Subject: Two robotic unicycles a year for our balance laboratory

We study how a person rides a unicycle, and need a machine on which to test our theory: a self-balancing robotic unicycle. We'd take two a year.

It should ride as a rider does. Two legs, each with a thigh and a shank, turn the pedals, and pitch is to be held through the pedals alone. How it keeps from falling sideways is up to you. It has to reach a walking pace of 1.2 m/s on a smooth indoor floor.

No cable may run to it, as a cable spoils the measurements. It carries its own supply and computer, runs for 15 minutes at full rated power, and is charged without taking the supply out. We need the body's turning rates about all three axes, resolved to 0.2 degree a second or finer.

One person must be able to catch and lift it, so keep it under 18 kg. It may stand no taller than 1.05 m. Everything on it, moving parts included, has to stay within an upright cylinder 700 mm across, so that it passes our doors and test lane.

It will fall. A knock of 150 N, about its own weight, on a knee, on the outer end of a pedal or on whatever swings furthest out must leave nothing bent.

We start and stop it from a distance, from any side, and it must stop by itself if we lose contact. There must also be an emergency stop on the machine, which a hand can reach without passing through moving parts.

Students will maintain it. Tyre and tube should come from any cycle shop. We hold the robot at the start or hang it from our own cords, so it needs no stand.

**Design reasoning**

## What balance and falls ask for

- **Pace.** 1.2 m/s on a wheel of 167 mm radius is 69 rpm.
- **Pitch.** With the whole 14.9 kg taken at hip height, 435 mm above the axle, a lean asks for 14.9 × 9.81 × 0.435 = 64 N·m times its sine.
- **Energy.** Three 60 W motors at 5.5 A and 14.4 V, plus logic, draw 250 W. A quarter of an hour takes 62.5 Wh.
- **Falls.** 150 N on a knee, a pedal motor's end or the tip of the balancing device.

## Where the motors go, and what holds roll

| Question | Chosen | Alternative | Why it loses |
|---|---|---|---|
| Leg drive | A motor at each pedal, between crank and shank | A motor at each hip | The thigh stops and reverses twice a turn, where a hip motor can't turn the crank. With cranks half a turn apart, the two legs' dead points fall within 25° of each other |
| Roll | An overhead rotor on an upright axis; its reaction steers the wheel toward the fall | A rotor on a fore-and-aft axis that pushes the body upright | About the floor the weight asks 14.9 × 9.81 × 0.602 = 88 N·m times the sine of the lean; 4 N·m holds under 3° |
| Cells | Twelve NiCd D cells, 5 Ah, 72 Wh | Smaller cells of 2 Ah | 29 Wh is about 7 minutes |

Pedal motors cost width and moving mass. Steering needs a rolling wheel, so the start is held by hand.

## A leg that closes through the whole turn

Crank 100, shank 260, thigh 285, and 435 from hip to axle. The shortest and longest links add to 535 mm, the other two to 545, so the crank goes right round with 10 mm in hand. The knee works between about 76° and 158°.

The motor gives 0.19 N·m rated and 0.5 peak. Through 1:18 at 80% that is 2.7 and 7.2 N·m at each pedal. Both together hold a lean of about 5° rated (5.5/64) and 12° at peak, as the linkage takes up to 7% at its worst crank angle. The shank swings at up to about half the wheel's speed, so the pedal joint needs at most about 103 rpm; it has 167.

Each reducer is screwed to its shank and its output is keyed and pinched in the crank, so the motor's leads only swing. A knock on the encoder's end acts 144 mm from the middle of the output bearings: 21.6 N·m against their 35.

The thigh is 20 × 10 mm. If it takes a sideways knock alone, it sees 150 × 258 / 333 = 116 MPa where the hip blend ends, against 240 for 6061-T6. The hip eye is 36 mm wide to spread its two bearings: the same knock puts 42.8 N·m / 33.4 mm = 1.3 kN on each, against the static rating of about 1.5 kN that is usual for its size. In a 26 mm eye each would see 1.8 kN.

## The rotor overhead

Three steel weights, 60 mm across and 41 high, 0.9 kg each, sit at 285 mm: 3 × 0.9 × 0.285² = 0.22 kg·m². A 1:10 reducer gives 1.5 N·m rated, 4 peak and 300 rpm. At peak torque the rotor reaches full speed in 0.22 × 31.4 / 4 = 1.7 s, so the control must keep bringing it back.

An arm is 22 × 8 mm. A knock on its weight's outer edge gives 150 × 271 / 235 = 173 MPa where the root blend ends. The hub runs in a crossed-roller bearing clamped in the top plate, so the knock passes by the gear: 2 × 47.3 N·m / 33 mm = 2.9 kN, against 3.83.

## A body as wide as its battery

The pack is 100.1 mm wide, which sets 104 mm between the side frames. These are 5 mm plates that run down as the fork, so body and fork need no joint. The tray's cross bars clear the tyre by about 6 mm. The crank passes the axle housing at 2 mm and the shank at 4 mm.

The axle is live, in two 6002 bearings. With cranks and housings off, it leaves through forward slots. The wheel is a bought 14 inch cycle wheel with a 40-254 tyre.

## Making two a year

No tooling pays at this number, so everything made here comes from plate, bar or sheet.

| Pieces | Material | Process, and what it asks |
|---|---|---|
| Side frames | 6061-T6 | Cut and milled from plate; all features go in square to the faces |
| Top plate, decks, cranks, links, brackets, drive flange, lead collars | 6061-T6 | Milled; related bores in one set-up |
| Housings, hub flanges, adapters, axle spacers, rotor hub | 6061-T6 | Turned; related seats in one chucking |
| Cross bars | 6061-T6 | Sawn from square bar, ends faced and tapped |
| Rotor arms | 6061-T6 | Laser-cut, drilled in one jig for equal radii |
| Rack faces and sides, receiver plates | 5052-H32 | Laser-cut flat, painted |
| Panels, tray, strap, gyro mount, stop bracket | 5052-H32 | Laser-cut and folded, with inside bend radii |
| Axle, link pins | C45 | Turned; keyways milled in the axle |
| Couplings, hip and knee spacers, axle caps | Stainless 303 | Turned |
| Weights | S235 | Turned, blackened |
| Boards | FR4 | Etched, soldered |
| Battery pads | Foam | Cut from sheet |

Motors with encoders, reducers, bearings, wheel, battery, gyros, card computer, switches and stop button are bought.

## Stopping, sensing and leads

The stop button's contact carries the relays' coil current. The button, the main switch, the watchdog, a flat battery or 0.3 s without the code of a hold-to-run infrared handset drops the relays and the drivers' enable line. The relays then put the drivers on a 1.5 Ω resistor, which brakes the rotor; it holds ½ × 0.22 × 31.4² = 108 J at full speed. There is no mechanical brake.

Four infrared receivers, one on each side of the body, listen for the handset, and any one of them keeps the relays in. Each sees 45° to either side, so together they cover 4 × 90 = 360°. As they sit apart, a strip up to about 120 mm wide is left between two fields off each corner of the body; at 3 m, a handset in its middle is 60 / 3000, or about 1°, outside both. With the front one alone, the body would hide it from anyone behind.

Three rate gyros sit on three square faces of one folded mount. Each axis card reads one gyro and one encoder. Motor and encoder leads are tied along thigh and shank, with a loop at hip and knee. The charging lead hangs at the right frame's rear leg. The grey logic cable runs down inside the left frame, as a loop outside could catch in a fall.

## Building it and getting back in

1. Screw decks, driver stack, rotor head, boards and gyro mount to the left frame one by one, then close the body with the right frame over its dowels.
2. Slide the wheel in from the front, then the housings from outside.
3. Fit cards, battery, panels and the side receivers, then cranks and legs.
4. Fit arms and weights; plug in and tie the harness last.

The encoders are incremental, so a 4 mm rod through crank and frame holds one crank upright while they are zeroed.

## Check against the brief

| Target | Verdict |
|---|---|
| Height 1.05 m | 928 mm without the cage, which may add 122 mm at most; to be checked once it is drawn |
| 700 mm cylinder | 630 mm over the weights, which leaves the cage 35 mm all round, to be checked likewise; about 570 mm over the pedal motors with the cranks level |
| 18 kg | 14.9 kg estimated, which leaves 3.1 kg for the cage; to be weighed with it |
| 1.2 m/s | Motor speed is enough; balance at that pace to be tested |
| Pitch through the pedals | To be tested |
| Sideways balance | Not shown: how much lean the rotor's 4 N·m can catch by steering within its 1.7 s has to be worked out, then tested |
| 15 minutes | 72 Wh nominal against 62.5; to be tested, as cells give less at 17 A; if they fall short, the pack needs cells of higher capacity |
| 0.2 degree a second | The gyros are rated 0.1; what the axis cards' converters and noise add is still to be worked out |
| Own supply and computer; charging in place | Met |
| 150 N knock | Thighs, rotor arms and the bearings of hips, reducers and rotor hold by the sums above; the whole path, hip pins and cage included, is to be tested |
| Remote start and stop | Four receivers cover 360° by the sum above, but for a narrow strip off each corner, which calls for receivers with a wider view; to be tested from all sides and in those strips |
| Stop within reach | Met: its head is 269 mm below the weights and over 110 mm above the highest knee |
| Cycle-shop tyre | Met |
| Hanging from cords | Not in the model yet: cords to the body would cross the rotor's path, so the cage must have eyes that bear the robot's weight |

The weak spots:

- If the thigh alone carries a knee knock, the 12 mm hip pin sees 42.8 N·m / 170 mm³ = 252 MPa. Behind its collar it narrows to 10 mm, where 42.8 N·m / 98 mm³ = 437 MPa would pass the 305 of normalised C45 over 16 mm thick unless the clamped collar takes its share. That share has to be worked out, or the spigot thickened, before release. Pin and hip bearings are to be tested.
- The root of a battery-tray tab is estimated to yield at 188 N on a knee, a margin of 1.25 where I want 1.5. I keep the 2 mm sheet until it is tested; unless the test shows 1.5, the tabs must become wider or thicker.
- A pedal drive touches the floor at about 11° of sideways lean, so the control has to keep inside that.
- The grey link cable between relay and power board and the drivers' feeds pass outside the left frame without a cord grip, and so do the main switch's leads and the rotor's encoder cable outside the right one. All of these must get clips or grips.
- The rotor's arms are unguarded, and its braking time is untested. A fixed cage must enclose them above, below and all round, within the 700 mm and fit for the 150 N knock. Its weight enters the lean sums, the main switch must sit below it, and its floor must fit in the 35 mm between weights and receivers and be open enough to let the handset's light through to them.

The model below doesn't show the cage or the main switch below it yet, and can't be released without them.

design.py (build123d, millimetres) builds the pieces and their assembly, and ends with product, the parts list, where each made piece names the folder of its shop programs. Its other words: bodies: what moves as one, the first standing still; joins: how the copies of a body hold; joints: a tree, each at 0 in the pose drawn; loops: pins that close a linkage; couples: gears, screws, belts and cables; rolls: how it runs on the floor; cables: drawn only; order: each copy with the way it comes from, and how far; show: about six seconds of the product at work; along: threaded on before the wire is fixed; yearly: how many are made in a year; spec: the ratings, loads, sizes and flows of such a product; drives: what moves each axis; balances: it walks, flies, swims or balances; unit: two parts of one bought reducer or screw. Part 1 of 3:

FILE: design.py
"""Self-balancing robotic unicycle: one wheel pedalled by two four-bar legs, and a three-armed yaw rotor."""

import math
from collections import defaultdict

from build123d import *


# ---------------------------------------------------------------- axes and links
WHEEL_R = 167
AXLE_Z = WHEEL_R
HIP_Z = AXLE_Z + 435
TOP_Z = 896  # upper face of the body
CRANK_L, THIGH_L, SHANK_L, ARM_L = 100, 285, 260, 285
CRANK_ANGLE = -27  # of the left crank, from straight ahead
ROTOR_ANGLE = -12  # of the first arm, from +x
PEDAL_RATIO, ROTOR_RATIO = 18, 10
MOTOR_NM, MOTOR_PEAK_NM, MOTOR_RPM, GEAR_EFFICIENCY = 0.19, 0.5, 3000, 0.8  # 60 W; 5.5 A rated, 15 A peak

# ---------------------------------------------------------------- threads and fits
PITCH = {3: 0.5, 4: 0.7, 5: 0.8, 6: 1.0, 8: 1.25}
CORE = {3: 2.5, 4: 3.3, 5: 4.2, 6: 5.0, 8: 6.8}
CLEAR = {3: 3.4, 4: 4.5, 5: 5.5, 6: 6.6, 8: 9.0}
RUN_OUT = 3  # pitches of drilled hole under a blind thread
SLIP = 0.03  # comes off each shaft and pilot that slides into an H7 bore
GRIP = {"M7": 0.01, "N7": 0.02}  # comes off a seat in which a bearing is pressed
K5, G6 = 0.01, -0.01  # on a journal: a pressed inner ring, and one that slides on and is clamped
U6 = 0.04  # on a seat onto which an aluminium hub is pressed
DOWEL_D, DOWEL_L, DOWEL_IN = 3, 10, 6  # ISO 8734
DOWEL_GRIP, DOWEL_SLIP = 0.02, 0.02  # dowel reamers under and over size: pressed into a cross piece, and sliding in a side frame
CLINCH_HOLE = 5.4  # M4 self-clinching nut
LEAD_IN = 0.4
EDGE_BREAK = 0.3  # chamfer on the cut edges of side frames, links and hip brackets
SHEET_T, BEND_R = 2, 2
BOARD_T = 1.6

# ---------------------------------------------------------------- body
INNER_X, FRAME_T, FRAME_W = 52, 5, 84
OUTER_X = INNER_X + FRAME_T
RAIL_Y = 36  # the two rows of screws in a side frame
WINDOW_W, WINDOW_R = 60, 8
WINDOWS = [(213, 257), (280, 332), (358, 418), (676, 830)]
BAR = 10  # square cross bars
BAR_HOLE_X = 36
END_THREAD = 8.5  # M4 in the ends of bars, decks and top plate
TRAY_BAR_Z, DRIVER_BAR_Z, POWER_BAR_Z = 342, 612, (729, 801)
DECK_Z = (470, 584)
TOP_T = 10
TOP_DOWEL_Y, DECK_DOWEL_Y = 26, 9  # from the middle of the top plate and of a deck
TOP_PANEL_Z, SWITCH_PANEL_Z = (856, TOP_Z - TOP_T), (811, 851)
TOP_PANEL_SCREWS, SWITCH_PANEL_SCREWS = [871], [818, 844]
PANEL_Y, PANEL_LEG = 47, 18
ROCKER_CUT = (13, 19.4)
MAIN_SWITCH, DRIVE_SWITCHES = (11, 871), [(-32 + 19 * k, 826) for k in range(3)]
LAMP, LAMP_D = (24, 826), 6
RECEIVER, REAR_RECEIVER, RECEIVER_D = (36, 826), (38, 826), 12  # infrared receivers in front panel and switch panel, well under the rotor's weights
SIDE_RECEIVER = (18, 816)  # y and height of the one over each side window
RECEIVER_PLATE, RECEIVER_PLATE_AT = (43, 33), (12.5, 7.5)  # its size, and its middle from the receiver
RECEIVER_SCREWS = [(z, RAIL_Y) for z in SWITCH_PANEL_SCREWS]  # shared with the front panel
STOP_Z, STOP_PLATE, STOP_OUT, STOP_HOLE = DECK_Z[1], 48, 46, 16.2  # stop button on the front, far under the rotor's weights
STOP_D, STOP_COLLAR, STOP_HEAD, STOP_RISE, STOP_TRAVEL, STOP_DEEP, STOP_TAB = 16, (20, 5), (30, 14), 27, 4, 28, (2.8, 0.5, 6)

# ---------------------------------------------------------------- battery
CELL_D, CELL_L, CELL_PITCH, CELLS = 33, 61.5, 33.1, (3, 4)  # D cells, IEC 61951-1 KR33/62, at their largest
PACK_H, SLEEVE_T, SLEEVE_DIP_R, SLEEVE_EDGE_R = 63, 0.4, 25, 1
TRAY_Z = TRAY_BAR_Z + BAR / 2
TRAY_L, TRAY_END_H, TRAY_LIP_H, TRAY_SCREW_Z = 147, 64, 27, 364
TRAY_X, TRAY_BEVEL, TRAY_BEVEL_ANGLE = INNER_X - 0.3, 0.8, 15  # the lips slide in between the side frames
TRAY_TAB_W, TRAY_TAB_Y = 20, [k * CELL_PITCH for k in (-1, 0, 1)]  # each lip is three tabs, where the pack dips between its cells
TRAY_LIP_L = 2 * CELL_PITCH + TRAY_TAB_W  # short of the end walls, so that the floor gives when the body twists
STRAP_W, STRAP_LEG, STRAP_SCREW_Z = 20, 19, 404
STRAP_TRAVEL = 2  # in its slots, down onto the shortest cells
PAD_L, PAD_T, PAD_GAP, PAD_Y = 24, 5, 3.5, 50  # foam, squeezed 30% between the strap's ends and the pack
END_PAD, END_PAD_T, END_PAD_Z = (88, 36), 8, 376  # foam between the end walls and the pack, squeezed by the thinnest cells too
CHARGE_LEAD_D, FRAME_TIE_Z = 2.4, 322  # a tie holds the charging lead on the right frame's rear leg, clear of spokes and pedal
STRAP_Z = TRAY_Z + SHEET_T + PACK_H + PAD_GAP
FRAME_SCREW_Z = [TRAY_BAR_Z, TRAY_SCREW_Z, *DECK_Z, DRIVER_BAR_Z, *POWER_BAR_Z, *SWITCH_PANEL_SCREWS, *TOP_PANEL_SCREWS, TOP_Z - TOP_T / 2]

# ---------------------------------------------------------------- computer rack
DECK_L, DECK_T = 92, 10
RACK_Z, RACK_H = sum(DECK_Z) / 2, DECK_Z[1] - DECK_Z[0] + DECK_T
RACK_REAR_Y, RACK_FRONT_Y = -RAIL_Y - DECK_L / 2, -RAIL_Y + DECK_L / 2
SLOT = 20
SLOT_X = [SLOT * k for k in range(-2, 3)]
CARD_OFFSET = -7.1  # from the middle of a face to the middle of its card
GUIDE_W, GUIDE_DEPTH, GUIDE_FLARE, GUIDE_FLARE_L = 2, 1.5, 1, 5  # card guides and their mouths
DECK_VENTS, DECK_VENT_L = [(-17, 13), (3, 13), (27, 16)], 64  # middle and width
FACE_THREAD = 5.5
FACE_GAP = 0.2
CARD_L, CARD_H = 80, 106.4
CARD_Y = RACK_REAR_Y + 0.5 + CARD_L / 2
DSUB_Z, DSUB_PITCH, DSUB_CUT, DSUB_H = 15, 25, (9.6, 18), 12.6  # IEC 60807 DE-9
FACE_VENT, FACE_VENT_Z = (9, 28), -23
DIN_AT, DIN_D = (-5, 38), 14
CARD_SLOT_AT, CARD_SLOT = (5, 4), (4, 38)
MODULE, MODULE_AT, MODULE_GAP, MODULE_ROWS, MODULE_PINS = (54, 86, 8.5), (5, -6), 2.5, 48.26, 12  # the computer on two pin strips
SERIAL_SOCKET, BENCH_SOCKET_AT = (14, 16), (-31, -38)  # on the carrier
RACK_SIDE_W = 39
BACKPLANE_W = 100
SOCKET_H, HEADER_H, BUS_L, BUS_W = 8.5, 2.5, 25.4, 5.1  # 2 x 10 pins at 2.54
BUS_GAP = 0.5  # between header and socket: a card stops on its face, not on its pins
BACK_PLUGS = {"supply": (-23, -31), **{f"{kind} {k + 1}": (14 * k - 7, y) for kind, y in (("command", -23), ("gyro", -40)) for k in range(3)}}

# ---------------------------------------------------------------- power and relay boards, drivers and gyros
POWER_W, POWER_H = 100, 82
SPARE_X, SPARE_PITCH, SPARE_COUNT, SPARE_D = 34, 6.35, 9, 2  # a column of spare holes on each side of the converter
POWER_Z = sum(POWER_BAR_Z) / 2
POWER_Y = -RAIL_Y - BAR / 2
CONVERTER, CONVERTER_GAP, CONVERTER_Z = (50, 66, 12), 2.5, 7
CONVERTER_PIN_SPAN, CONVERTER_FOOT_X, CONVERTER_FOOT_D, CONVERTER_THREAD = (20, 44), 20, 6, 6
POWER_PLUGS = {"link": (-42, 17), "logic": (-42, -17), "panel": (42, -20), "front receiver": (42, -1), "right receiver": (42, 5), "rear receiver": (42, 11), "left receiver": (-42, 0), "switch": (42, 24)}  # by the side windows
RELAY_ROWS = [15 * k - 22.5 for k in range(4)]  # three motor branches and the precharge
RELAY_PLUGS = {"battery": (-41, RELAY_ROWS[1]), **{f"feed {k + 1}": (27, RELAY_ROWS[k]) for k in range(3)}, "link": (44, 3), "stop": (44, -22)}
DRIVER_W, DRIVER_L = 84, 82
FIRST_POST, POST = 12, 30
DRIVER_Z = [DRIVER_BAR_Z + BAR / 2 + FIRST_POST + k * (POST + BOARD_T) for k in range(3)]
DRIVER_PLUGS, DRIVER_PLUG, DRIVER_PLUG_PITCH = {"Supply plug": (4.7, -35), "Motor plug": (17.3, -35)}, (12.4, 10, 12), 5.7
COMMAND_PLUG_AT = (20, 34)
GYRO_T, GYRO_BEND_R, GYRO_MOUNT_W, GYRO_MOUNT_Z, GYRO_LEG = 3, 4, 84, (462, 608), 37
GYRO_TAB_Z = (500, 560)
GYRO, GYRO_BASE, GYRO_HOLES = (24, 24, 16), (40, 24, 2), 32
GYRO_OUT, GYRO_Z, ROLL_GYRO_Z = 23, 530, 540
PLUG_WINDOW, PLUG_WINDOW_Z = (60, 44), 498  # fingers reach the backplane's plugs through it

# ---------------------------------------------------------------- wheel and axle
TYRE_W, RIM_R, RIM_W, BEAD_R, RIM_INNER_R = 40, 133, 30, 127, 113  # ETRTO 40-254
SPOKES, TREAD_BLOCKS = 10, 60
VALVE_ANGLE, VALVE_TIP_R = 108, 99
HUB_D, HUB_W, HUB_BORE, HUB_PCD, HUB_BOLTS = 70, 44, 20, 44, 5
HUB_SKIRT_W, HUB_RECESS_D = 84, 62  # the flanges lie inside the moulded hub
FLANGE_D, FLANGE_T, FLANGE_BOSS_D, FLANGE_L, FLANGE_BORE = 60, 6, 30, 18, 18  # pressed onto the axle
HUB_LAND = HUB_W - 0.3  # on the axle, short of the hub, so that the flanges are pressed home on the hub
DROPOUT = 18  # the slot by which the axle leaves the fork forward
AXLE_BEARING = (15, 32, 9)  # 6002
HOUSING_D, HOUSING_OUT, HOUSING_PILOT, HOUSING_LIP_D, HOUSING_PCD = 52, 11, 36, 28, 43
CRANK_X, CRANK_T, CRANK_WEB_T, CRANK_WEB_W, CRANK_BOSS_D, CRANK_BORE = 70, 18, 12, 24, 44, 14
HOUSING_COUNTERBORE = (6, 3.5)
CRANK_FACE = CRANK_X + CRANK_T
CAP_D, CAP_T, CAP_RECESS, AXLE_THREAD = 19, 3, (20, 2), 10  # an end screw clamps crank, spacer and inner ring against the axle's shoulder
AXLE_END = CRANK_FACE - CAP_RECESS[1] - 0.5
HOME_R, HOME_D = 36, 4  # a rod through crank and fork holds the crank straight up while the encoders are zeroed
SPACER_L = CRANK_X - OUTER_X - AXLE_BEARING[2]
AXLE_KEY, AXLE_KEY_DEPTH, AXLE_KEY_HUB = (5, 12), 3, 2.3  # DIN 6885 A
WHEEL_KEY, WHEEL_KEY_DEPTH, WHEEL_KEY_HUB = (6, 14), 3.5, 2.8  # DIN 6885 A
FLANGE_KEY_X, CRANK_KEY_X = HUB_W / 2 + FLANGE_L / 2, (CRANK_X + AXLE_END) / 2
PINCH_AT, PINCH_SEAT, PINCH_BORE, SLIT = 13.5, 9, 10, 1.5

# ---------------------------------------------------------------- legs
LINK_W, LINK_T, BLEND_R = 20, 10, 15
THIGH_X, HIP_BOSS_D, KNEE_BOSS_D = 71, 44, 34
BOSS_T = {"hip": 36, "knee": 16}
SHANK_X, FOOT_D = 92, 48
LINK_BEARING, BEARING_FLANGE = (12, 24, 6), (26.5, 1.5)  # F6901ZZ
PIN_D, PIN_COLLAR_D, PIN_FLATS, PIN_STEP_D, PIN_COLLAR = 10, 20, 17, 15.5, 3.5
FLANGE_PLAY = 0.4  # the second bearing stops on the spacer and not on its flange, so that the nut loads no balls
PIN_SEAT = {eye: t + 2 * BEARING_FLANGE[1] + FLANGE_PLAY for eye, t in BOSS_T.items()}
PIN_TAIL, PIN_TAIL_D, PIN_NOSE, PIN_NOSE_D = 23, 8, 10.5, 6
BRACKET_TIPS, BRACKET_R, BRACKET_T, BRACKET_BOSS_D, BRACKET_H = (48, 33), 8, 6, 32, 9
BRACKET_PILOT, BRACKET_PILOT_L, BRACKET_NUT_D = 24, 4, 19
BRACKET_HOLES = [(34, 0), (0, 22), (-34, 0), (0, -22)]
CLIP_Z, CLIP_D, CLIP_W, CLIP_BAND, CLIP_REACH = 628, 5, 10, 1.2, 10.5  # nylon P-clip for a pedal motor's leads
THIGH_TIES, SHANK_TIES = (70, 115, 225), (60, 130)

# ---------------------------------------------------------------- drive: z = 0 is the reducer's face, the output points to +z
REDUCER_D, REDUCER_RING_D, REDUCER_L, REDUCER_PILOT, REDUCER_PCD, REDUCER_REAR_PILOT = 46, 52, 48, 26, 36, 30
OUTPUT_D, OUTPUT_KEY, OUTPUT_KEY_END, OUTPUT_KEY_DEPTH, OUTPUT_KEY_HUB = 12, (4, 16), 10, 2.5, 1.8
OUTPUT_L = {"Pedal": 32, "Rotor": 48}
OUTPUT_BEARING, OUTPUT_SPAN, NOSE_LIP = (28, 8), 16, 1  # two 6001 in the reducer's nose
FOOT_FLOOR, COUNTERBORE_D = 5.5, 8  # under the heads of the reducer's screws
ADAPTER_L, ADAPTER_WAIST, ADAPTER_FLANGES, ADAPTER_PCD = 28, 36, (5, 6), 46
MOTOR_Z = -REDUCER_L - ADAPTER_L
MOTOR_D, MOTOR_L, MOTOR_PILOT, MOTOR_PCD, SHAFT_D, SHAFT_FLAT, MOTOR_SHAFT_L = 40, 62, 14, 22, 6, 2.5, 14
ENCODER_D, ENCODER_L = 36, 19
COUPLING_D, COUPLING_L, COUPLING_Z, COUPLING_SCREWS, ACCESS_D = 13, 20, 4, (5.5, 14.5), 4.5
COLLAR_D, COLLAR_W, COLLAR_Z, COLLAR_EYE_AT, COLLAR_EYE_D, COLLAR_LUG_D = 48, 16, -128, 27, 10, 15

# ---------------------------------------------------------------- rotor
ROTOR_BEARING, ROTOR_SEAT, ROTOR_LIP_D = (25, 41, 8), 6, 36  # crossed rollers
ROTOR_BEARING_Z = TOP_Z - TOP_T + ROTOR_SEAT - ROTOR_BEARING[2]
DRIVE_FLANGE, DRIVE_FLANGE_HOLES, CLIP_ROOM_D, CLIP_ROOM_DEPTH = (80, 50, 14), (66, 36), 36, 6.5
CLAMP_GAP = 0.25  # between drive flange and top plate, so that the flange presses the split ring shut even at its narrowest
ROTOR_REGISTER = ROTOR_BEARING[2] - ROTOR_SEAT - CLAMP_GAP
ROTOR_DRIVE_Z = TOP_Z - TOP_T - CLAMP_GAP - DRIVE_FLANGE[2]
ARM_Z, ARM_T, ARM_W, ARM_ROOT_ANGLE, ARM_SCREW_R, ARM_SCREW_ANGLES = 909, 8, 22, 57, 28, (-38, 0, 38)
ROTOR_HUB_D, ROTOR_HUB_T, ROTOR_BOSS_D, ROTOR_BOSS_H, ROTOR_SHOULDER_D = 72, 8, 36, 19, 30
HUB_RELIEF_D, HUB_SCREW_Z, HUB_SCREW_ANGLES = 14, 4.5, (0, 120)  # set screws on the key and on the shaft, behind the arms' roots
CLIP_GROOVE, CLIP_T, SPINDLE_END = (23.9, 1.3), 1.2, 3.5  # DIN 471
WEIGHT_D, WEIGHT_H, WEIGHT_THREAD = 60, 41, 19  # 0.9 kg of steel

UP, DOWN = (Align.CENTER, Align.CENTER, Align.MIN), (Align.CENTER, Align.CENTER, Align.MAX)


# ================================================================ features
def polar(r, angle):
    return r * math.cos(math.radians(angle)), r * math.sin(math.radians(angle))


def bolt_circle(d, count, start=0):
    return [polar(d / 2, start + 360 * k / count) for k in range(count)]


def corners(w, h):
    return [(x * w / 2, y * h / 2) for x, y in ((-1, -1), (1, -1), (1, 1), (-1, 1))]


def at(origin, z=(0, 0, 1), x=None):
    """A place whose z and x axes point the given ways."""
    return Plane(origin=origin, z_dir=z, x_dir=x or ((0, 1, 0) if abs(Vector(z).X) > 0.5 else (1, 0, 0))).location


def on(z, points):
    return Locations(*[(x, y, z) for x, y in points])


def half_section(points):
    """The (radius, z) outline of a round piece, ready to revolve."""
    with BuildSketch(Plane.XZ) as section:
        Polygon(*points, align=None)
    return section.sketch


def bore(d, depth):
    Cylinder(d / 2, depth, align=DOWN, mode=Mode.SUBTRACT)


def lead_in(d):
    Cone(d / 2 - LEAD_IN, d / 2 + LEAD_IN, 2 * LEAD_IN, align=DOWN, mode=Mode.SUBTRACT)


def blind_thread(m, depth):
    bore(m, depth)
    bore(CORE[m], depth + RUN_OUT * PITCH[m])


def dowel_holes(holes):
    with Locations(*[at(*hole) for hole in holes]):
        bore(DOWEL_D - DOWEL_GRIP, DOWEL_IN + 1)
        with Locations((0, 0, -DOWEL_IN - 1)):
            Cone(0, (DOWEL_D - DOWEL_GRIP) / 2, 0.3 * DOWEL_D, align=DOWN, mode=Mode.SUBTRACT)  # the drill's point


def seat_through(d, points, z0, z1):
    """A fitted bore with a lead-in at each mouth."""
    with on(z1, points):
        bore(d, z1 - z0)
        lead_in(d)
    with Locations(*[at((x, y, z0), (0, 0, -1)) for x, y in points]):
        lead_in(d)


def keyway(place, width, reach, length):
    with Locations(place):
        Box(reach, width, length, align=(Align.MIN, Align.CENTER, Align.MIN), mode=Mode.SUBTRACT)


def flange_section(plane, leg, t=SHEET_T, r=BEND_R):
    """A right-angle bend that leaves a sheet at the plane's origin along x, and its leg, which rises along y."""
    with BuildSketch(plane) as section:
        with Locations((0, r + t)):
            Circle(r + t)
            Circle(r, mode=Mode.SUBTRACT)
            Rectangle(r + t, r + t, align=(Align.MIN, Align.MAX), mode=Mode.INTERSECT)
        with Locations((r, r + t)):
            Rectangle(t, leg - r - t, align=Align.MIN)
    return section.sketch


def upright(x, y, way):
    """The upright plane through (x, y) whose x axis points the given way."""
    return Plane(origin=(x, y, 0), x_dir=way, z_dir=Vector(way).cross(Vector(0, 0, 1)))


def link_outline(length, d0, d1, width):
    with BuildSketch() as outline:
        Circle(d0 / 2)
        with Locations((length, 0)):
            Circle(d1 / 2)
        Rectangle(length, width, align=(Align.MIN, Align.CENTER))
        fillet([v for v in outline.vertices() if abs(abs(v.Y) - width / 2) < 1e-6], BLEND_R)
    return outline.sketch


# ================================================================ body
def side_frame_outline(ahead):
    """x is the height above the floor; the front lies toward +y on the left frame (ahead = 1) and toward -y on the right."""
    with BuildSketch() as outline:
        with Locations((AXLE_Z, 0)):
            Circle(FRAME_W / 2)
            Rectangle(TOP_Z - AXLE_Z, FRAME_W, align=(Align.MIN, Align.CENTER))
        fillet(outline.vertices().group_by(Axis.X)[-1], 2)
        with Locations((AXLE_Z, ahead * FRAME_W / 2)):
            Rectangle(DROPOUT, FRAME_W, mode=Mode.SUBTRACT)
        fillet([v for v in outline.vertices() if abs(abs(v.X - AXLE_Z) - DROPOUT / 2) < 1e-6 and abs(v.Y) > 1], 3)
        for low, high in WINDOWS:
            with Locations(((low + high) / 2, 0)):
                RectangleRounded(high - low, WINDOW_W, WINDOW_R, mode=Mode.SUBTRACT)
    return outline.sketch


FRAME_HOLES = [(z, y) for z in FRAME_SCREW_Z for y in (-RAIL_Y, RAIL_Y)]
FRAME_HOUSING_HOLES = [(AXLE_Z + x, y) for x, y in bolt_circle(HOUSING_PCD, 4, 45)]
FRAME_SUNK_HOLES = [(z, 0) for z in DECK_Z]
FRAME_HOME_HOLE = (AXLE_Z + HOME_R, 0)
SINK_D = 9.2  # ISO 10642 M4
TOP_DOWELS = [(TOP_Z - TOP_T / 2, s * TOP_DOWEL_Y) for s in (-1, 1)]
DECK_DOWELS = [(z, DECK_DOWEL_Y - RAIL_Y) for z in DECK_Z]


def countersink():
    Cone(0, SINK_D / 2, SINK_D / 2, align=DOWN, mode=Mode.SUBTRACT)


def frame_dowels(ahead):
    return [(z, ahead * y) for z, y in DECK_DOWELS + TOP_DOWELS]


def frame_threads(ahead):
    """By size: for the axle housing, and for hip bracket and lead clip."""
    return {3: FRAME_HOUSING_HOLES, 4: [(HIP_Z + x, y) for x, y in BRACKET_HOLES] + [(CLIP_Z, -ahead * RAIL_Y)]}


def side_frame(ahead):
    with BuildPart() as frame:
        extrude(side_frame_outline(ahead), FRAME_T)
        with on(FRAME_T, FRAME_HOLES + FRAME_SUNK_HOLES):
            bore(CLEAR[4], FRAME_T)
        with on(FRAME_T, FRAME_SUNK_HOLES):
            countersink()
        with on(FRAME_T, frame_dowels(ahead)):
            bore(DOWEL_D + DOWEL_SLIP, FRAME_T)
        with on(FRAME_T, [FRAME_HOME_HOLE]):
            bore(HOME_D, FRAME_T)
        for m, points in frame_threads(ahead).items():
            with on(FRAME_T, points):
                bore(m, FRAME_T)
        for z, d in ((AXLE_Z, HOUSING_PILOT), (HIP_Z, BRACKET_PILOT)):
            with on(FRAME_T, [(z, 0)]):
                bore(d, FRAME_T)
                lead_in(d)
    return frame.part


def make_left_frame():
    return side_frame(1)


def make_right_frame():
    return side_frame(-1)


def end_holes(ys, z):
    """Mouths and outward directions of the M4 holes by which a cross piece is screwed to the side frames."""
    return [((s * INNER_X, y, z), (s, 0, 0)) for s in (-1, 1) for y in ys]


BAR_ENDS = end_holes([0], 0)
BAR_HOLES = [(-BAR_HOLE_X, 0), (BAR_HOLE_X, 0)]


def make_cross_bar():
    with BuildPart() as bar:
        Box(2 * INNER_X, BAR, BAR)
        with on(BAR / 2, BAR_HOLES):
            bore(3, BAR)
        with Locations(*[at(*hole) for hole in BAR_ENDS]):
            blind_thread(4, END_THREAD)
    return bar.part


TOP_ENDS, TOP_PINS = end_holes([-RAIL_Y, RAIL_Y], TOP_T / 2), end_holes([-TOP_DOWEL_Y, TOP_DOWEL_Y], TOP_T / 2)


def make_top_plate():
    """z = 0 is its upper face; the bearing seat opens to +z."""
    with BuildPart() as plate:
        Box(2 * INNER_X, FRAME_W, TOP_T, align=UP)
        with Locations((0, 0, TOP_T)):
            bore(ROTOR_LIP_D, TOP_T)
            bore(ROTOR_BEARING[1], ROTOR_SEAT)
            lead_in(ROTOR_BEARING[1])
        with on(TOP_T, corners(*DRIVE_FLANGE_HOLES)):
            bore(4, TOP_T)
        with Locations(*[at(*hole) for hole in TOP_ENDS]):
            blind_thread(4, END_THREAD)
        dowel_holes(TOP_PINS)
    return plate.part


REDUCER_HOLES = bolt_circle(REDUCER_PCD, 4, 45)
DRIVE_FLANGE_R = 6


def make_drive_flange():
    """Carries the rotor's reducer, and clamps the rotor bearing, on which it is centred."""
    w, l, t = DRIVE_FLANGE
    with BuildPart() as flange:
        with BuildSketch():
            RectangleRounded(w, l, DRIVE_FLANGE_R)
        extrude(amount=t)
        seat_through(REDUCER_PILOT, [(0, 0)], 0, t)
        with Locations((0, 0, t)):
            bore(CLIP_ROOM_D, CLIP_ROOM_DEPTH)
            bore(ROTOR_BEARING[1], ROTOR_REGISTER)
            lead_in(ROTOR_BEARING[1])
        with on(t, REDUCER_HOLES + corners(*DRIVE_FLANGE_HOLES)):
            bore(CLEAR[4], t)
        with on(t, REDUCER_HOLES):
            bore(COUNTERBORE_D, t - FOOT_FLOOR)
    return flange.part


def panel_cuts(kind):
    """Openings of a panel, seen from inside; y is the height above the floor."""
    with BuildSketch() as cuts:
        if kind == "front":
            with Locations(RECEIVER):
                Circle(RECEIVER_D / 2)
        else:
            with Locations(*[(-x, z) for x, z in ([MAIN_SWITCH] if kind == "top" else DRIVE_SWITCHES)]):
                Rectangle(*ROCKER_CUT)
        if kind == "switch":
            with Locations((-LAMP[0], LAMP[1])):
                Circle(LAMP_D / 2)
            with Locations((-REAR_RECEIVER[0], REAR_RECEIVER[1])):
                Circle(RECEIVER_D / 2)
    return cuts.sketch


PANELS = {
    "top": (TOP_PANEL_Z, TOP_PANEL_SCREWS),
    "switch": (SWITCH_PANEL_Z, SWITCH_PANEL_SCREWS),
    "front": ((SWITCH_PANEL_Z[0], TOP_PANEL_Z[1]), SWITCH_PANEL_SCREWS + TOP_PANEL_SCREWS),
}
FOLD = BEND_R + SHEET_T


def panel_holes(kind):
    return [((s * INNER_X, z, PANEL_Y - RAIL_Y), (s, 0, 0)) for s in (-1, 1) for z in PANELS[kind][1]]


def panel(kind):
    """A shallow channel between the side frames; z = 0 is its outer face."""
    low, high = PANELS[kind][0]
    with BuildPart() as channel:
        with Locations((0, (low + high) / 2)):
            Box(2 * (INNER_X - FOLD), high - low, SHEET_T, align=UP)
        for s in (-1, 1):
            extrude(flange_section(upright(s * (INNER_X - FOLD), (low + high) / 2, (s, 0, 0)), PANEL_LEG), (high - low) / 2, both=True)
        extrude(panel_cuts(kind), SHEET_T, dir=(0, 0, 1), mode=Mode.SUBTRACT)
        with Locations(*[at(*hole) for hole in panel_holes(kind)]):
            bore(CLINCH_HOLE, SHEET_T)
    return channel.part


def make_top_panel():
    return panel("top")


def make_switch_panel():
    return panel("switch")


def make_front_panel():
    return panel("front")


STOP_FOOT_HOLES = [(s * BAR_HOLE_X, 0) for s in (-1, 1)]


def make_stop_bracket():
    """A hat that carries the stop button; z = 0 lies under its feet."""
    x, crown = STOP_PLATE / 2, STOP_OUT - SHEET_T
    with BuildPart() as hat:
        with BuildSketch(Plane.XZ) as section:
            half = [(GYRO_MOUNT_W / 2, 0), (x - SHEET_T, 0), (x - SHEET_T, crown), (0, crown), (0, STOP_OUT), (x, STOP_OUT), (x, SHEET_T), (GYRO_MOUNT_W / 2, SHEET_T)]
            Polygon(*half[::-1], align=None)
            for bends, r in (((half[2], half[6]), BEND_R), ((half[1], half[5]), FOLD)):
                fillet([v for v in section.sketch_local.vertices() if any(math.dist((v.X, v.Y), corner) < 1e-6 for corner in bends)], r)
            mirror(about=Plane.YZ)
        extrude(amount=STOP_PLATE / 2, both=True)
        with on(STOP_OUT, [(0, 0)]):
            bore(STOP_HOLE, SHEET_T)
        with on(SHEET_T, STOP_FOOT_HOLES):
            bore(CLEAR[3], SHEET_T)
    return hat.part


TRAY_HOLES = [((s * TRAY_X, y, TRAY_SCREW_Z - TRAY_Z), (s, 0, 0)) for s in (-1, 1) for y in (-RAIL_Y, RAIL_Y)] + [((0, s * TRAY_L / 2, STRAP_SCREW_Z - TRAY_Z), (0, s, 0)) for s in (-1, 1)]


def make_battery_tray():
    x, y = TRAY_X - FOLD, TRAY_L / 2 - FOLD
    tip, run = TRAY_LIP_L / 2, TRAY_BEVEL / math.tan(math.radians(TRAY_BEVEL_ANGLE))
    with BuildPart() as tray:
        Box(2 * x, 2 * y, SHEET_T, align=UP)
        for s in (-1, 1):
            for tab in TRAY_TAB_Y:
                extrude(flange_section(upright(s * x, tab, (s, 0, 0)), TRAY_LIP_H), TRAY_TAB_W / 2, both=True)
            extrude(flange_section(upright(0, s * y, (0, s, 0)), TRAY_END_H), x, both=True)
        with Locations(*[at(*hole) for hole in TRAY_HOLES]):
            bore(CLINCH_HOLE, SHEET_T)
        with BuildSketch():
            Polygon((TRAY_X - TRAY_BEVEL, tip), (TRAY_X, tip - run), (TRAY_X, tip), align=None)
            mirror(about=Plane.YZ)
            mirror(about=Plane.XZ)
        extrude(amount=TRAY_LIP_H, mode=Mode.SUBTRACT)
    return tray.part


STRAP_HALF = TRAY_L / 2 + SHEET_T
STRAP_SLOT_Z = STRAP_Z + SHEET_T - STRAP_SCREW_Z - STRAP_TRAVEL / 2


def make_battery_strap():
    """z = 0 is its outer face."""
    with BuildPart() as strap:
        Box(2 * (STRAP_HALF - FOLD), STRAP_W, SHEET_T, align=UP)
        for s in (-1, 1):
            extrude(flange_section(upright(s * (STRAP_HALF - FOLD), 0, (s, 0, 0)), STRAP_LEG), STRAP_W / 2, both=True)
        with BuildSketch(Plane.YZ):
            with Locations((0, STRAP_SLOT_Z)):
                SlotCenterToCenter(STRAP_TRAVEL, CLEAR[4], rotation=90)
        extrude(amount=STRAP_HALF, both=True, mode=Mode.SUBTRACT)
    return strap.part


def pad_outline():
    with BuildSketch() as outline:
        RectangleRounded(STRAP_W, PAD_L, 3)
    return outline.sketch


def make_battery_pad():
    with BuildPart() as pad:
        extrude(pad_outline(), PAD_T)
    return pad.part


def end_pad_outline():
    with BuildSketch() as outline:
        RectangleRounded(*END_PAD, 3)
    return outline.sketch


def make_end_pad():
    with BuildPart() as pad:
        extrude(end_pad_outline(), END_PAD_T)
    return pad.part


# ================================================================ rack and gyro mount
DECK_ENDS, DECK_PINS = end_holes([-RAIL_Y, 0, RAIL_Y], DECK_T / 2), end_holes([-DECK_DOWEL_Y, DECK_DOWEL_Y], DECK_T / 2)
DECK_EDGES = [((x, s * DECK_L / 2, DECK_T / 2), (0, s, 0)) for s in (-1, 1) for x in SLOT_X]
GUIDE_X = [x + CARD_OFFSET for x in SLOT_X[:4]]
DECK_VENT_R = 5


def make_rack_deck():
    """Floor and roof of the card rack, and a cross member of the body; it serves either way up."""
    with BuildPart() as deck:
        Box(2 * INNER_X, DECK_L, DECK_T, align=UP)
        with on(DECK_T, [(x, 0) for x in GUIDE_X]):
            Box(GUIDE_W, DECK_L, GUIDE_DEPTH, align=DOWN, mode=Mode.SUBTRACT)
        with BuildSketch(Plane.XY.offset(DECK_T)):
            w, end = GUIDE_W / 2, DECK_L / 2
            with Locations(*[(x, 0) for x in GUIDE_X]):
                Polygon((-w, end - GUIDE_FLARE_L), (w, end - GUIDE_FLARE_L), (w + GUIDE_FLARE, end), (-w - GUIDE_FLARE, end), align=None)
            mirror(about=Plane.XZ)
        extrude(amount=-GUIDE_DEPTH, mode=Mode.SUBTRACT)
        with BuildSketch():
            for x, w in DECK_VENTS:
                with Locations((x, 0)):
                    RectangleRounded(w, DECK_VENT_L, DECK_VENT_R)
        extrude(amount=DECK_T, mode=Mode.SUBTRACT)
        with Locations(*[at(*hole) for hole in DECK_ENDS]):
            blind_thread(4, END_THREAD)
        with Locations(*[at(*hole) for hole in DECK_EDGES]):
            blind_thread(3, FACE_THREAD)
        dowel_holes(DECK_PINS)
    return deck.part


FACE_SCREW = (DECK_Z[1] - DECK_Z[0]) / 2


def card_face_outline():
    with BuildSketch() as outline:
        RectangleRounded(SLOT - FACE_GAP, RACK_H, 1)
        with Locations((0, DSUB_Z)):
            RectangleRounded(*DSUB_CUT, 2, mode=Mode.SUBTRACT)
        with Locations((0, FACE_VENT_Z)):
            RectangleRounded(*FACE_VENT, 1.5, mode=Mode.SUBTRACT)
        with Locations(*[(0, y) for s in (-1, 1) for y in (s * FACE_SCREW, DSUB_Z + s * DSUB_PITCH / 2)]):
            Circle(CLEAR[3] / 2, mode=Mode.SUBTRACT)
    return outline.sketch


def computer_face_outline():
    with BuildSketch() as outline:
        RectangleRounded(2 * SLOT - FACE_GAP, RACK_H, 1)
        with Locations(DIN_AT):
            Circle(DIN_D / 2, mode=Mode.SUBTRACT)
        with Locations(CARD_SLOT_AT):
            RectangleRounded(*CARD_SLOT, 1, mode=Mode.SUBTRACT)
        with Locations(*corners(SLOT, 2 * FACE_SCREW)):
            Circle(CLEAR[3] / 2, mode=Mode.SUBTRACT)
    return outline.sketch


RACK_SIDE_Y = RACK_REAR_Y + RACK_SIDE_W / 2


def rack_side_outline():
    """x points forward."""
    with BuildSketch() as outline:
        RectangleRounded(RACK_SIDE_W, RACK_H, 1)
        with Locations(*[(-2 * RAIL_Y - RACK_SIDE_Y, s * FACE_SCREW) for s in (-1, 1)]):
            Circle(CLEAR[4] / 2, mode=Mode.SUBTRACT)
        with Locations((8, 36), (8, -36)):
            RectangleRounded(14, 24, 3, mode=Mode.SUBTRACT)  # air for the cards
    return outline.sketch


def make_card_face():
    with BuildPart() as face:
        extrude(card_face_outline(), SHEET_T)
    return face.part


def make_computer_face():
    with BuildPart() as face:
        extrude(computer_face_outline(), SHEET_T)
    return face.part


def make_rack_side():
    with BuildPart() as side:
        extrude(rack_side_outline(), SHEET_T)
    return side.part


def receiver_plate_outline():
    """x points up and y forward, from the receiver's middle."""
    with BuildSketch() as outline:
        with Locations(RECEIVER_PLATE_AT):
            RectangleRounded(*RECEIVER_PLATE, 3)
        Circle(RECEIVER_D / 2, mode=Mode.SUBTRACT)
        with Locations(*[(z - SIDE_RECEIVER[1], y - SIDE_RECEIVER[0]) for z, y in RECEIVER_SCREWS]):
            Circle(CLEAR[4] / 2, mode=Mode.SUBTRACT)
    return outline.sketch


def make_receiver_plate():
    with BuildPart() as plate:
        extrude(receiver_plate_outline(), SHEET_T)
    return plate.part


GYRO_SEATS = {  # centre, sensitive axis and the way of the lugs, on the mount
    "pitch": ((-GYRO_MOUNT_W / 2 - GYRO_BEND_R, GYRO_Z, GYRO_OUT), (1, 0, 0), (0, 1, 0)),
    "yaw": ((0, GYRO_MOUNT_Z[0] - GYRO_BEND_R, GYRO_OUT), (0, 1, 0), (1, 0, 0)),
    "roll": ((0, ROLL_GYRO_Z, GYRO_T), (0, 0, 1), (1, 0, 0)),
}
GYRO_THREADS = [(tuple(Vector(p) + Vector(lugs) * (s * GYRO_HOLES / 2)), axis) for p, axis, lugs in GYRO_SEATS.values() for s in (-1, 1)]
GYRO_MOUNT_HOLES = [(s * BAR_HOLE_X, z) for s in (-1, 1) for z in DECK_Z]


def plug_window():
    with BuildSketch() as window:
        with Locations((0, PLUG_WINDOW_Z)):
            RectangleRounded(*PLUG_WINDOW, WINDOW_R)
    return window.sketch


def make_gyro_mount():
    """Three square faces, one for each gyro; y is the height above the floor."""
    low, high = GYRO_MOUNT_Z
    with BuildPart() as mount:
        with Locations((0, (low + high) / 2)):
            Box(GYRO_MOUNT_W, high - low, GYRO_T, align=UP)
        extrude(flange_section(upright(0, low, (0, -1, 0)), GYRO_LEG, GYRO_T, GYRO_BEND_R), GYRO_MOUNT_W / 2, both=True)
        extrude(flange_section(upright(-GYRO_MOUNT_W / 2, GYRO_Z, (-1, 0, 0)), GYRO_LEG, GYRO_T, GYRO_BEND_R), (GYRO_TAB_Z[1] - GYRO_TAB_Z[0]) / 2, both=True)
        with on(GYRO_T, GYRO_MOUNT_HOLES):
            bore(CLEAR[3], GYRO_T)
        extrude(plug_window(), GYRO_T, mode=Mode.SUBTRACT)
        with Locations(*[at(*hole) for hole in GYRO_THREADS]):
            bore(3, GYRO_T)
    return mount.part


# ================================================================ circuit boards, bare
BOARD_HOLE, BOARD_R = 3.2, 1
POWER_HOLES = corners(2 * BAR_HOLE_X, POWER_BAR_Z[1] - POWER_BAR_Z[0])
CONVERTER_HOLES = [(s * CONVERTER_FOOT_X, -CONVERTER_Z) for s in (-1, 1)]
SPARE_HOLES = [(s * SPARE_X, (k - (SPARE_COUNT - 1) / 2) * SPARE_PITCH) for s in (-1, 1) for k in range(SPARE_COUNT)]
BOARDS = {
    "power": (POWER_W, POWER_H, POWER_HOLES + CONVERTER_HOLES),
    "relay": (POWER_W, POWER_H, POWER_HOLES),
    "driver": (DRIVER_W, DRIVER_L, corners(2 * BAR_HOLE_X, 2 * RAIL_Y)),
    "card": (CARD_L, CARD_H, []),
    "backplane": (BACKPLANE_W, RACK_H, corners(2 * SLOT_X[-1], 2 * FACE_SCREW)),
}


def bare_board(kind):
    w, h, holes = BOARDS[kind]
    with BuildPart() as board:
        with BuildSketch():
            RectangleRounded(w, h, BOARD_R)
        extrude(amount=BOARD_T)
        if holes:
            with on(BOARD_T, holes):
                bore(BOARD_HOLE, BOARD_T)
    return board.part


def make_power_board():
    with BuildPart() as board:
        add(bare_board("power"))
        with on(BOARD_T, SPARE_HOLES):
            bore(SPARE_D, BOARD_T)
    return board.part


def make_relay_board():
    return bare_board("relay")


def make_driver_board():
    return bare_board("driver")


def make_axis_card():
    return bare_board("card")


def make_computer_carrier():
    return bare_board("card")


def make_backplane():
    return bare_board("backplane")


# ================================================================ axle, cranks and legs
def steps(rows, c=LEAD_IN):
    """The outside of a stepped shaft from (diameter, z from, z to) rows; each convex corner is chamfered."""
    points = []
    for k, (d, z0, z1) in enumerate(rows):
        before, after = rows[k - 1][0] if k else 0, rows[k + 1][0] if k + 1 < len(rows) else 0
        c0, c1 = min(c, (d - before) / 4), min(c, (d - after) / 4)
        points += [(d / 2 - c0, z0), (d / 2, z0 + c0)] if d > before else [(d / 2, z0)]
        points += [(d / 2, z1 - c1), (d / 2 - c1, z1)] if d > after else [(d / 2, z1)]
    return points


def shaft_section(outside):
    return half_section([(0, outside[0][1]), *outside, (0, outside[-1][1])])


FLANGE_END, FLANGE_TAPER = HUB_W / 2 + FLANGE_L, 2  # a taper leads each flange onto its seat
AXLE_HALF = [(FLANGE_BORE + U6, HUB_LAND / 2, FLANGE_END), (FLANGE_BORE - 0.2, FLANGE_END + FLANGE_TAPER, OUTER_X), (AXLE_BEARING[0] + G6, OUTER_X, CRANK_X - 1), (CRANK_BORE - SLIP, CRANK_X - 1, AXLE_END)]
AXLE_OUTSIDE = steps([*[(d, -b, -a) for d, a, b in AXLE_HALF[::-1]], (HUB_BORE - SLIP, -HUB_LAND / 2, HUB_LAND / 2), *AXLE_HALF])
AXLE_KEYWAYS = [  # place, side, radius of the floor, depth and key
    (-CRANK_KEY_X, 1, CRANK_BORE / 2 - AXLE_KEY_DEPTH, AXLE_KEY_DEPTH, AXLE_KEY),
    *[(s * FLANGE_KEY_X, 1, FLANGE_BORE / 2 - WHEEL_KEY_DEPTH, WHEEL_KEY_DEPTH, WHEEL_KEY) for s in (-1, 1)],
    (CRANK_KEY_X, -1, CRANK_BORE / 2 - AXLE_KEY_DEPTH, AXLE_KEY_DEPTH, AXLE_KEY),
]


def make_axle():
    """The crank keyways lie half a turn apart."""
    with BuildPart() as axle:
        revolve(shaft_section(AXLE_OUTSIDE), Axis.Z)
        for z, side, floor, depth, (width, length) in AXLE_KEYWAYS:
            with BuildSketch(Plane(at((side * floor, 0, z), (side, 0, 0), (0, 0, 1)))):
                SlotOverall(length, width)
            extrude(amount=depth + U6, mode=Mode.SUBTRACT)
        with Locations(*[at((0, 0, s * AXLE_END), (0, 0, s)) for s in (-1, 1)]):
            blind_thread(4, AXLE_THREAD)
            lead_in(4)
    return axle.part


def make_axle_cap():
    with BuildPart() as cap:
        Cylinder(CAP_D / 2, CAP_T, align=UP)
        chamfer(cap.edges().group_by(Axis.Z)[-1], LEAD_IN)
        with Locations((0, 0, CAP_T)):
            bore(CLEAR[4], CAP_T)
            countersink()
    return cap.part


FLANGE_OUTSIDE = steps([(FLANGE_D, 0, FLANGE_T), (FLANGE_BOSS_D, FLANGE_T, FLANGE_L)])
HUB_HOLES = bolt_circle(HUB_PCD, HUB_BOLTS)


def make_hub_flange():
    with BuildPart() as flange:
        revolve(shaft_section(FLANGE_OUTSIDE), Axis.Z)
        seat_through(FLANGE_BORE, [(0, 0)], 0, FLANGE_L)
        keyway(Location(), WHEEL_KEY[0], FLANGE_BORE / 2 + WHEEL_KEY_HUB, FLANGE_L)
        with on(FLANGE_T, HUB_HOLES):
            bore(CLEAR[5], FLANGE_T)
    return flange.part


HOUSING_OUTSIDE = steps([(HOUSING_D, 0, HOUSING_OUT), (HOUSING_PILOT - SLIP, HOUSING_OUT, HOUSING_OUT + FRAME_T)])
HOUSING_L = HOUSING_OUT + FRAME_T
HOUSING_LIP, HOUSING_SEAT = HOUSING_OUT - AXLE_BEARING[2], AXLE_BEARING[1] - GRIP["N7"]
HOUSING_HOLES = bolt_circle(HOUSING_PCD, 4, 45)


def make_axle_housing():
    """z = 0 is its outer face; the bearing goes in from the wheel's side."""
    with BuildPart() as housing:
        revolve(shaft_section(HOUSING_OUTSIDE), Axis.Z)
        with Locations((0, 0, HOUSING_L)):
            bore(HOUSING_LIP_D, HOUSING_L)
            bore(HOUSING_SEAT, HOUSING_L - HOUSING_LIP)
            lead_in(HOUSING_SEAT)
        with on(0, HOUSING_HOLES), Locations(Rot(180, 0, 0)):
            bore(CLEAR[3], HOUSING_OUT)
            bore(*HOUSING_COUNTERBORE)
    return housing.part


AXLE_SPACER = (AXLE_BEARING[0] + 0.1, 20, SPACER_L)
LINK_SPACERS = {eye: (LINK_BEARING[0] + 0.1, PIN_STEP_D, seat - 2 * LINK_BEARING[2]) for eye, seat in PIN_SEAT.items()}


def sleeve(inside, outside, length):
    with BuildPart() as ring:
        Cylinder(outside / 2, length, align=UP)
        Cylinder(inside / 2, length, align=UP, mode=Mode.SUBTRACT)
    return ring.part


def make_axle_spacer():
    return sleeve(*AXLE_SPACER)


def make_bearing_spacer():
    return sleeve(*LINK_SPACERS["knee"])


def make_hip_spacer():
    return sleeve(*LINK_SPACERS["hip"])


CRANK_EYES = [(0, -1, CRANK_BORE, AXLE_KEY[0], AXLE_KEY_HUB), (CRANK_L, 1, OUTPUT_D, OUTPUT_KEY[0], OUTPUT_KEY_HUB)]  # place, way of the slit, bore, key


def crank_outline():
    return link_outline(CRANK_L, CRANK_BOSS_D, CRANK_BOSS_D, CRANK_WEB_W)


def make_crank():
    """z = 0 is its outer face. Each eye is keyed, slit and pinched by an M5 screw."""
    r = CRANK_BOSS_D / 2
    with BuildPart() as crank:
        extrude(crank_outline(), CRANK_WEB_T)
        with Locations((0, 0), (CRANK_L, 0)):
            Cylinder(r, CRANK_T, align=UP)
        Cylinder(CAP_RECESS[0] / 2, CAP_RECESS[1], align=UP, mode=Mode.SUBTRACT)
        with on(CRANK_WEB_T, [(HOME_R, 0)]):
            bore(HOME_D, CRANK_WEB_T)
        for (x, way, d, key, depth), mouth in zip(CRANK_EYES, (CAP_RECESS[1], 0)):
            seat_through(d, [(x, 0)], mouth, CRANK_T)
            keyway(at((x, 0, 0), x=(-way, 0, 0)), key, d / 2 + depth, CRANK_T)
            keyway(at((x, 0, 0), x=(way, 0, 0)), SLIT, r + 1, CRANK_T)
            with Locations(at((x + way * PINCH_AT, r, CRANK_T / 2), (0, 1, 0))):
                bore(PINCH_BORE, r - PINCH_SEAT)
                bore(CLEAR[5], r)
                bore(5, 2 * r)
    return crank.part


THIGH_SEAT = LINK_BEARING[1] - GRIP["M7"]
THIGH_BOSSES = [(0, HIP_BOSS_D, BOSS_T["hip"]), (THIGH_L, KNEE_BOSS_D, BOSS_T["knee"])]


def thigh_outline():
    return link_outline(THIGH_L, HIP_BOSS_D, KNEE_BOSS_D, LINK_W)


def make_thigh():
    with BuildPart() as thigh:
        extrude(thigh_outline(), LINK_T)
        for x, d, t in THIGH_BOSSES:
            with Locations((x, 0)):
                Cylinder(d / 2, t, align=UP)
            seat_through(THIGH_SEAT, [(x, 0)], 0, t)
    return thigh.part


def shank_outline():
    return link_outline(SHANK_L, FOOT_D, KNEE_BOSS_D, LINK_W)


def make_shank():
    """z = 0 is its outer face, on which the reducer sits."""
    with BuildPart() as shank:
        extrude(shank_outline(), LINK_T)
        seat_through(REDUCER_PILOT, [(0, 0)], 0, LINK_T)
        seat_through(PIN_D, [(SHANK_L, 0)], 0, LINK_T)
        with on(LINK_T, REDUCER_HOLES):
            bore(CLEAR[4], LINK_T)
            bore(COUNTERBORE_D, LINK_T - FOOT_FLOOR)
    return shank.part


def bracket_outline():
    a, b = BRACKET_TIPS
    with BuildSketch() as outline:
        Polygon((a, 0), (0, b), (-a, 0), (0, -b), align=None)
        fillet(outline.vertices(), BRACKET_R)
    return outline.sketch


BRACKET_NUT_Z = BRACKET_H - LINK_T


def make_hip_bracket():
    """z = 0 lies on the side frame."""
    with BuildPart() as bracket:
        extrude(bracket_outline(), BRACKET_T)
        Cylinder(BRACKET_BOSS_D / 2, BRACKET_H, align=UP)
        Cylinder((BRACKET_PILOT - SLIP) / 2, BRACKET_PILOT_L, align=DOWN)
        chamfer(bracket.edges().group_by(Axis.Z)[0], LEAD_IN)
        with Locations((0, 0, BRACKET_NUT_Z)):
            bore(BRACKET_NUT_D, BRACKET_PILOT_L)
        with Locations((0, 0, BRACKET_H)):
            bore(PIN_D, LINK_T)
            lead_in(PIN_D)
        with on(BRACKET_T, BRACKET_HOLES):
            bore(CLEAR[4], BRACKET_T)
    return bracket.part


PIN_SHOULDER = {eye: PIN_COLLAR + seat - 0.5 for eye, seat in PIN_SEAT.items()}  # short of the outer bearing's face, so that the nut clamps the inner rings
PIN_TIP = {eye: PIN_COLLAR + seat + PIN_NOSE for eye, seat in PIN_SEAT.items()}
PIN_SPIGOT, PIN_RIM = LINK_T - 1, PIN_COLLAR - 1


def pin_outside(eye):
    root = [(PIN_TAIL_D, -PIN_TAIL, -PIN_SPIGOT), (PIN_D - SLIP, -PIN_SPIGOT, 0), (PIN_COLLAR_D, 0, PIN_RIM), (PIN_STEP_D, PIN_RIM, PIN_COLLAR)]
    return steps([*root, (LINK_BEARING[0] + G6, PIN_COLLAR, PIN_SHOULDER[eye]), (PIN_NOSE_D, PIN_SHOULDER[eye], PIN_TIP[eye])], 0.6)

def link_pin(eye):
    """An M8 tail, a spigot in bracket or shank, a collar with spanner flats, the bearing seat and an M6 nose."""
    with BuildPart() as pin:
        revolve(shaft_section(pin_outside(eye)), Axis.Z)
        for side in (-1, 1):
            keyway(at((side * PIN_FLATS / 2, 0, 0), x=(side, 0, 0)), PIN_COLLAR_D, PIN_COLLAR_D / 2, PIN_RIM)
    return pin.part


def make_link_pin():
    return link_pin("knee")


def make_hip_pin():
    return link_pin("hip")


# ================================================================ made pieces of the drives and the rotor
ADAPTER_OUTSIDE = steps([(REDUCER_RING_D, 0, ADAPTER_FLANGES[0]), (ADAPTER_WAIST, ADAPTER_FLANGES[0], ADAPTER_L - ADAPTER_FLANGES[1]), (REDUCER_RING_D, ADAPTER_L - ADAPTER_FLANGES[1], ADAPTER_L)], 0.3)
ADAPTER_HOLES, MOTOR_HOLES = bolt_circle(ADAPTER_PCD, 4, 45), bolt_circle(MOTOR_PCD, 4, 45)
ADAPTER_ACCESS = [((ADAPTER_WAIST / 2, 0, COUPLING_Z + z), (1, 0, 0)) for z in COUPLING_SCREWS]


def make_motor_adapter():
    """A spool between motor (z = 0) and reducer, with two holes through which a hex key reaches the coupling's set screws."""
    with BuildPart() as adapter:
        revolve(shaft_section(ADAPTER_OUTSIDE), Axis.Z)
        with Locations((0, 0, ADAPTER_L)):
            bore(REDUCER_REAR_PILOT, ADAPTER_L - ADAPTER_FLANGES[0])
            lead_in(REDUCER_REAR_PILOT)
            bore(MOTOR_PILOT, ADAPTER_L)
        with Locations(at((0, 0, 0), (0, 0, -1))):
            lead_in(MOTOR_PILOT)
        with on(ADAPTER_L, ADAPTER_HOLES + MOTOR_HOLES):
            bore(CLEAR[3], ADAPTER_L)
        with Locations(*[at(*hole) for hole in ADAPTER_ACCESS]):
            bore(ACCESS_D, ADAPTER_WAIST / 2)
    return adapter.part


COUPLING_OUTSIDE = steps([(COUPLING_D, 0, COUPLING_L)])
COUPLING_THREADS = [((COUPLING_D / 2, 0, z), (1, 0, 0)) for z in COUPLING_SCREWS]


def make_coupling():
    with BuildPart() as coupling:
        revolve(shaft_section(COUPLING_OUTSIDE), Axis.Z)
        seat_through(SHAFT_D, [(0, 0)], 0, COUPLING_L)
        with Locations(*[at(*hole) for hole in COUPLING_THREADS]):
            bore(3, COUPLING_D / 2)
    return coupling.part


COLLAR_BORE = MOTOR_D + 0.1
COLLAR_THREAD = ((0, -COLLAR_D / 2, COLLAR_W / 2), (0, -1, 0))


def collar_outline():
    with BuildSketch() as outline:
        Circle(COLLAR_D / 2)
        with Locations((COLLAR_EYE_AT, 0)):
            Circle(COLLAR_LUG_D / 2)
        fillet([v for v in outline.vertices() if abs(v.Y) > 1], 6)
    return outline.sketch


def make_lead_collar():
    """Sits on the back of a pedal motor and takes the pull off its leads."""
    with BuildPart() as collar:
        extrude(collar_outline(), COLLAR_W)
        seat_through(COLLAR_BORE, [(0, 0)], 0, COLLAR_W)
        seat_through(COLLAR_EYE_D, [(COLLAR_EYE_AT, 0)], 0, COLLAR_W)
        with Locations(at(*COLLAR_THREAD)):
            bore(4, COLLAR_D / 2)
    return collar.part


HUB_SEAT_Z = ROTOR_BEARING_Z - ARM_Z  # lower face of the rotor bearing, from the arms' seat
HUB_END_Z = HUB_SEAT_Z - SPINDLE_END
ROTOR_HUB_OUTSIDE = steps([(ROTOR_BEARING[0] + K5, HUB_END_Z, HUB_SEAT_Z + ROTOR_BEARING[2]), (ROTOR_SHOULDER_D, HUB_SEAT_Z + ROTOR_BEARING[2], -ROTOR_HUB_T), (ROTOR_HUB_D, -ROTOR_HUB_T, 0), (ROTOR_BOSS_D - 0.4, 0, ROTOR_BOSS_H)])
ARM_HOLES = [polar(ARM_SCREW_R, a) for a in ARM_SCREW_ANGLES]
ROTOR_HUB_THREADS = [polar(ARM_SCREW_R, 120 * k + a) for k in range(3) for a in ARM_SCREW_ANGLES]
HUB_SCREW_THREADS = [((*polar(ROTOR_BOSS_D / 2, a), HUB_SCREW_Z), (*polar(1, a), 0)) for a in HUB_SCREW_ANGLES]


def make_rotor_hub():
    """z = 0 carries the arms; the spindle below runs in the rotor bearing, and clears the reducer's shaft, which is gripped at its end only."""
    with BuildPart() as hub:
        revolve(shaft_section(ROTOR_HUB_OUTSIDE), Axis.Z)
        with BuildSketch(Plane.XY.offset(HUB_SEAT_Z)):
            Circle(ROTOR_BEARING[0])
            Circle(CLIP_GROOVE[0] / 2, mode=Mode.SUBTRACT)
        extrude(amount=-CLIP_GROOVE[1], mode=Mode.SUBTRACT)
        with Locations(at((0, 0, HUB_END_Z), (0, 0, -1))):
            bore(HUB_RELIEF_D, -ROTOR_HUB_T - HUB_END_Z)
            lead_in(HUB_RELIEF_D)
        seat_through(OUTPUT_D, [(0, 0)], -ROTOR_HUB_T, ROTOR_BOSS_H)
        keyway(Pos(0, 0, HUB_END_Z), OUTPUT_KEY[0], OUTPUT_D / 2 + OUTPUT_KEY_HUB, ROTOR_BOSS_H - HUB_END_Z)
        with on(0, ROTOR_HUB_THREADS):
            bore(5, ROTOR_HUB_T)
        with Locations(*[at(*hole) for hole in HUB_SCREW_THREADS]):
            bore(5, ROTOR_BOSS_D / 2)
    return hub.part


def arm_outline():
    with BuildSketch() as outline:
        Circle(ROTOR_HUB_D / 2)
        Polygon((0, 0), polar(ROTOR_HUB_D * 2, -ARM_ROOT_ANGLE), polar(ROTOR_HUB_D * 2, ARM_ROOT_ANGLE), align=None, mode=Mode.INTERSECT)
        with Locations(((ARM_L + ROTOR_BOSS_D / 2) / 2, 0)):
            SlotCenterToCenter(ARM_L - ROTOR_BOSS_D / 2, ARM_W)
        Circle(ROTOR_BOSS_D / 2, mode=Mode.SUBTRACT)
        fillet([v for v in outline.vertices() if abs(abs(v.Y) - ARM_W / 2) < 1e-6 and v.X < ROTOR_HUB_D], BLEND_R)
        fillet([v for v in outline.vertices() if abs(abs(math.degrees(math.atan2(v.Y, v.X))) - ARM_ROOT_ANGLE) < 1e-3], 2)
    return outline.sketch


def make_rotor_arm():
    with BuildPart() as arm:
        extrude(arm_outline(), ARM_T)
        with on(ARM_T, ARM_HOLES):
            bore(CLEAR[5], ARM_T)
        with on(ARM_T, [(ARM_L, 0)]):
            bore(CLEAR[8], ARM_T)
    return arm.part


WEIGHT_OUTSIDE = steps([(WEIGHT_D, -WEIGHT_H, 0)], 0.8)


def make_weight():
    with BuildPart() as weight:
        revolve(shaft_section(WEIGHT_OUTSIDE), Axis.Z)
        blind_thread(8, WEIGHT_THREAD)
        lead_in(8)
    return weight.part
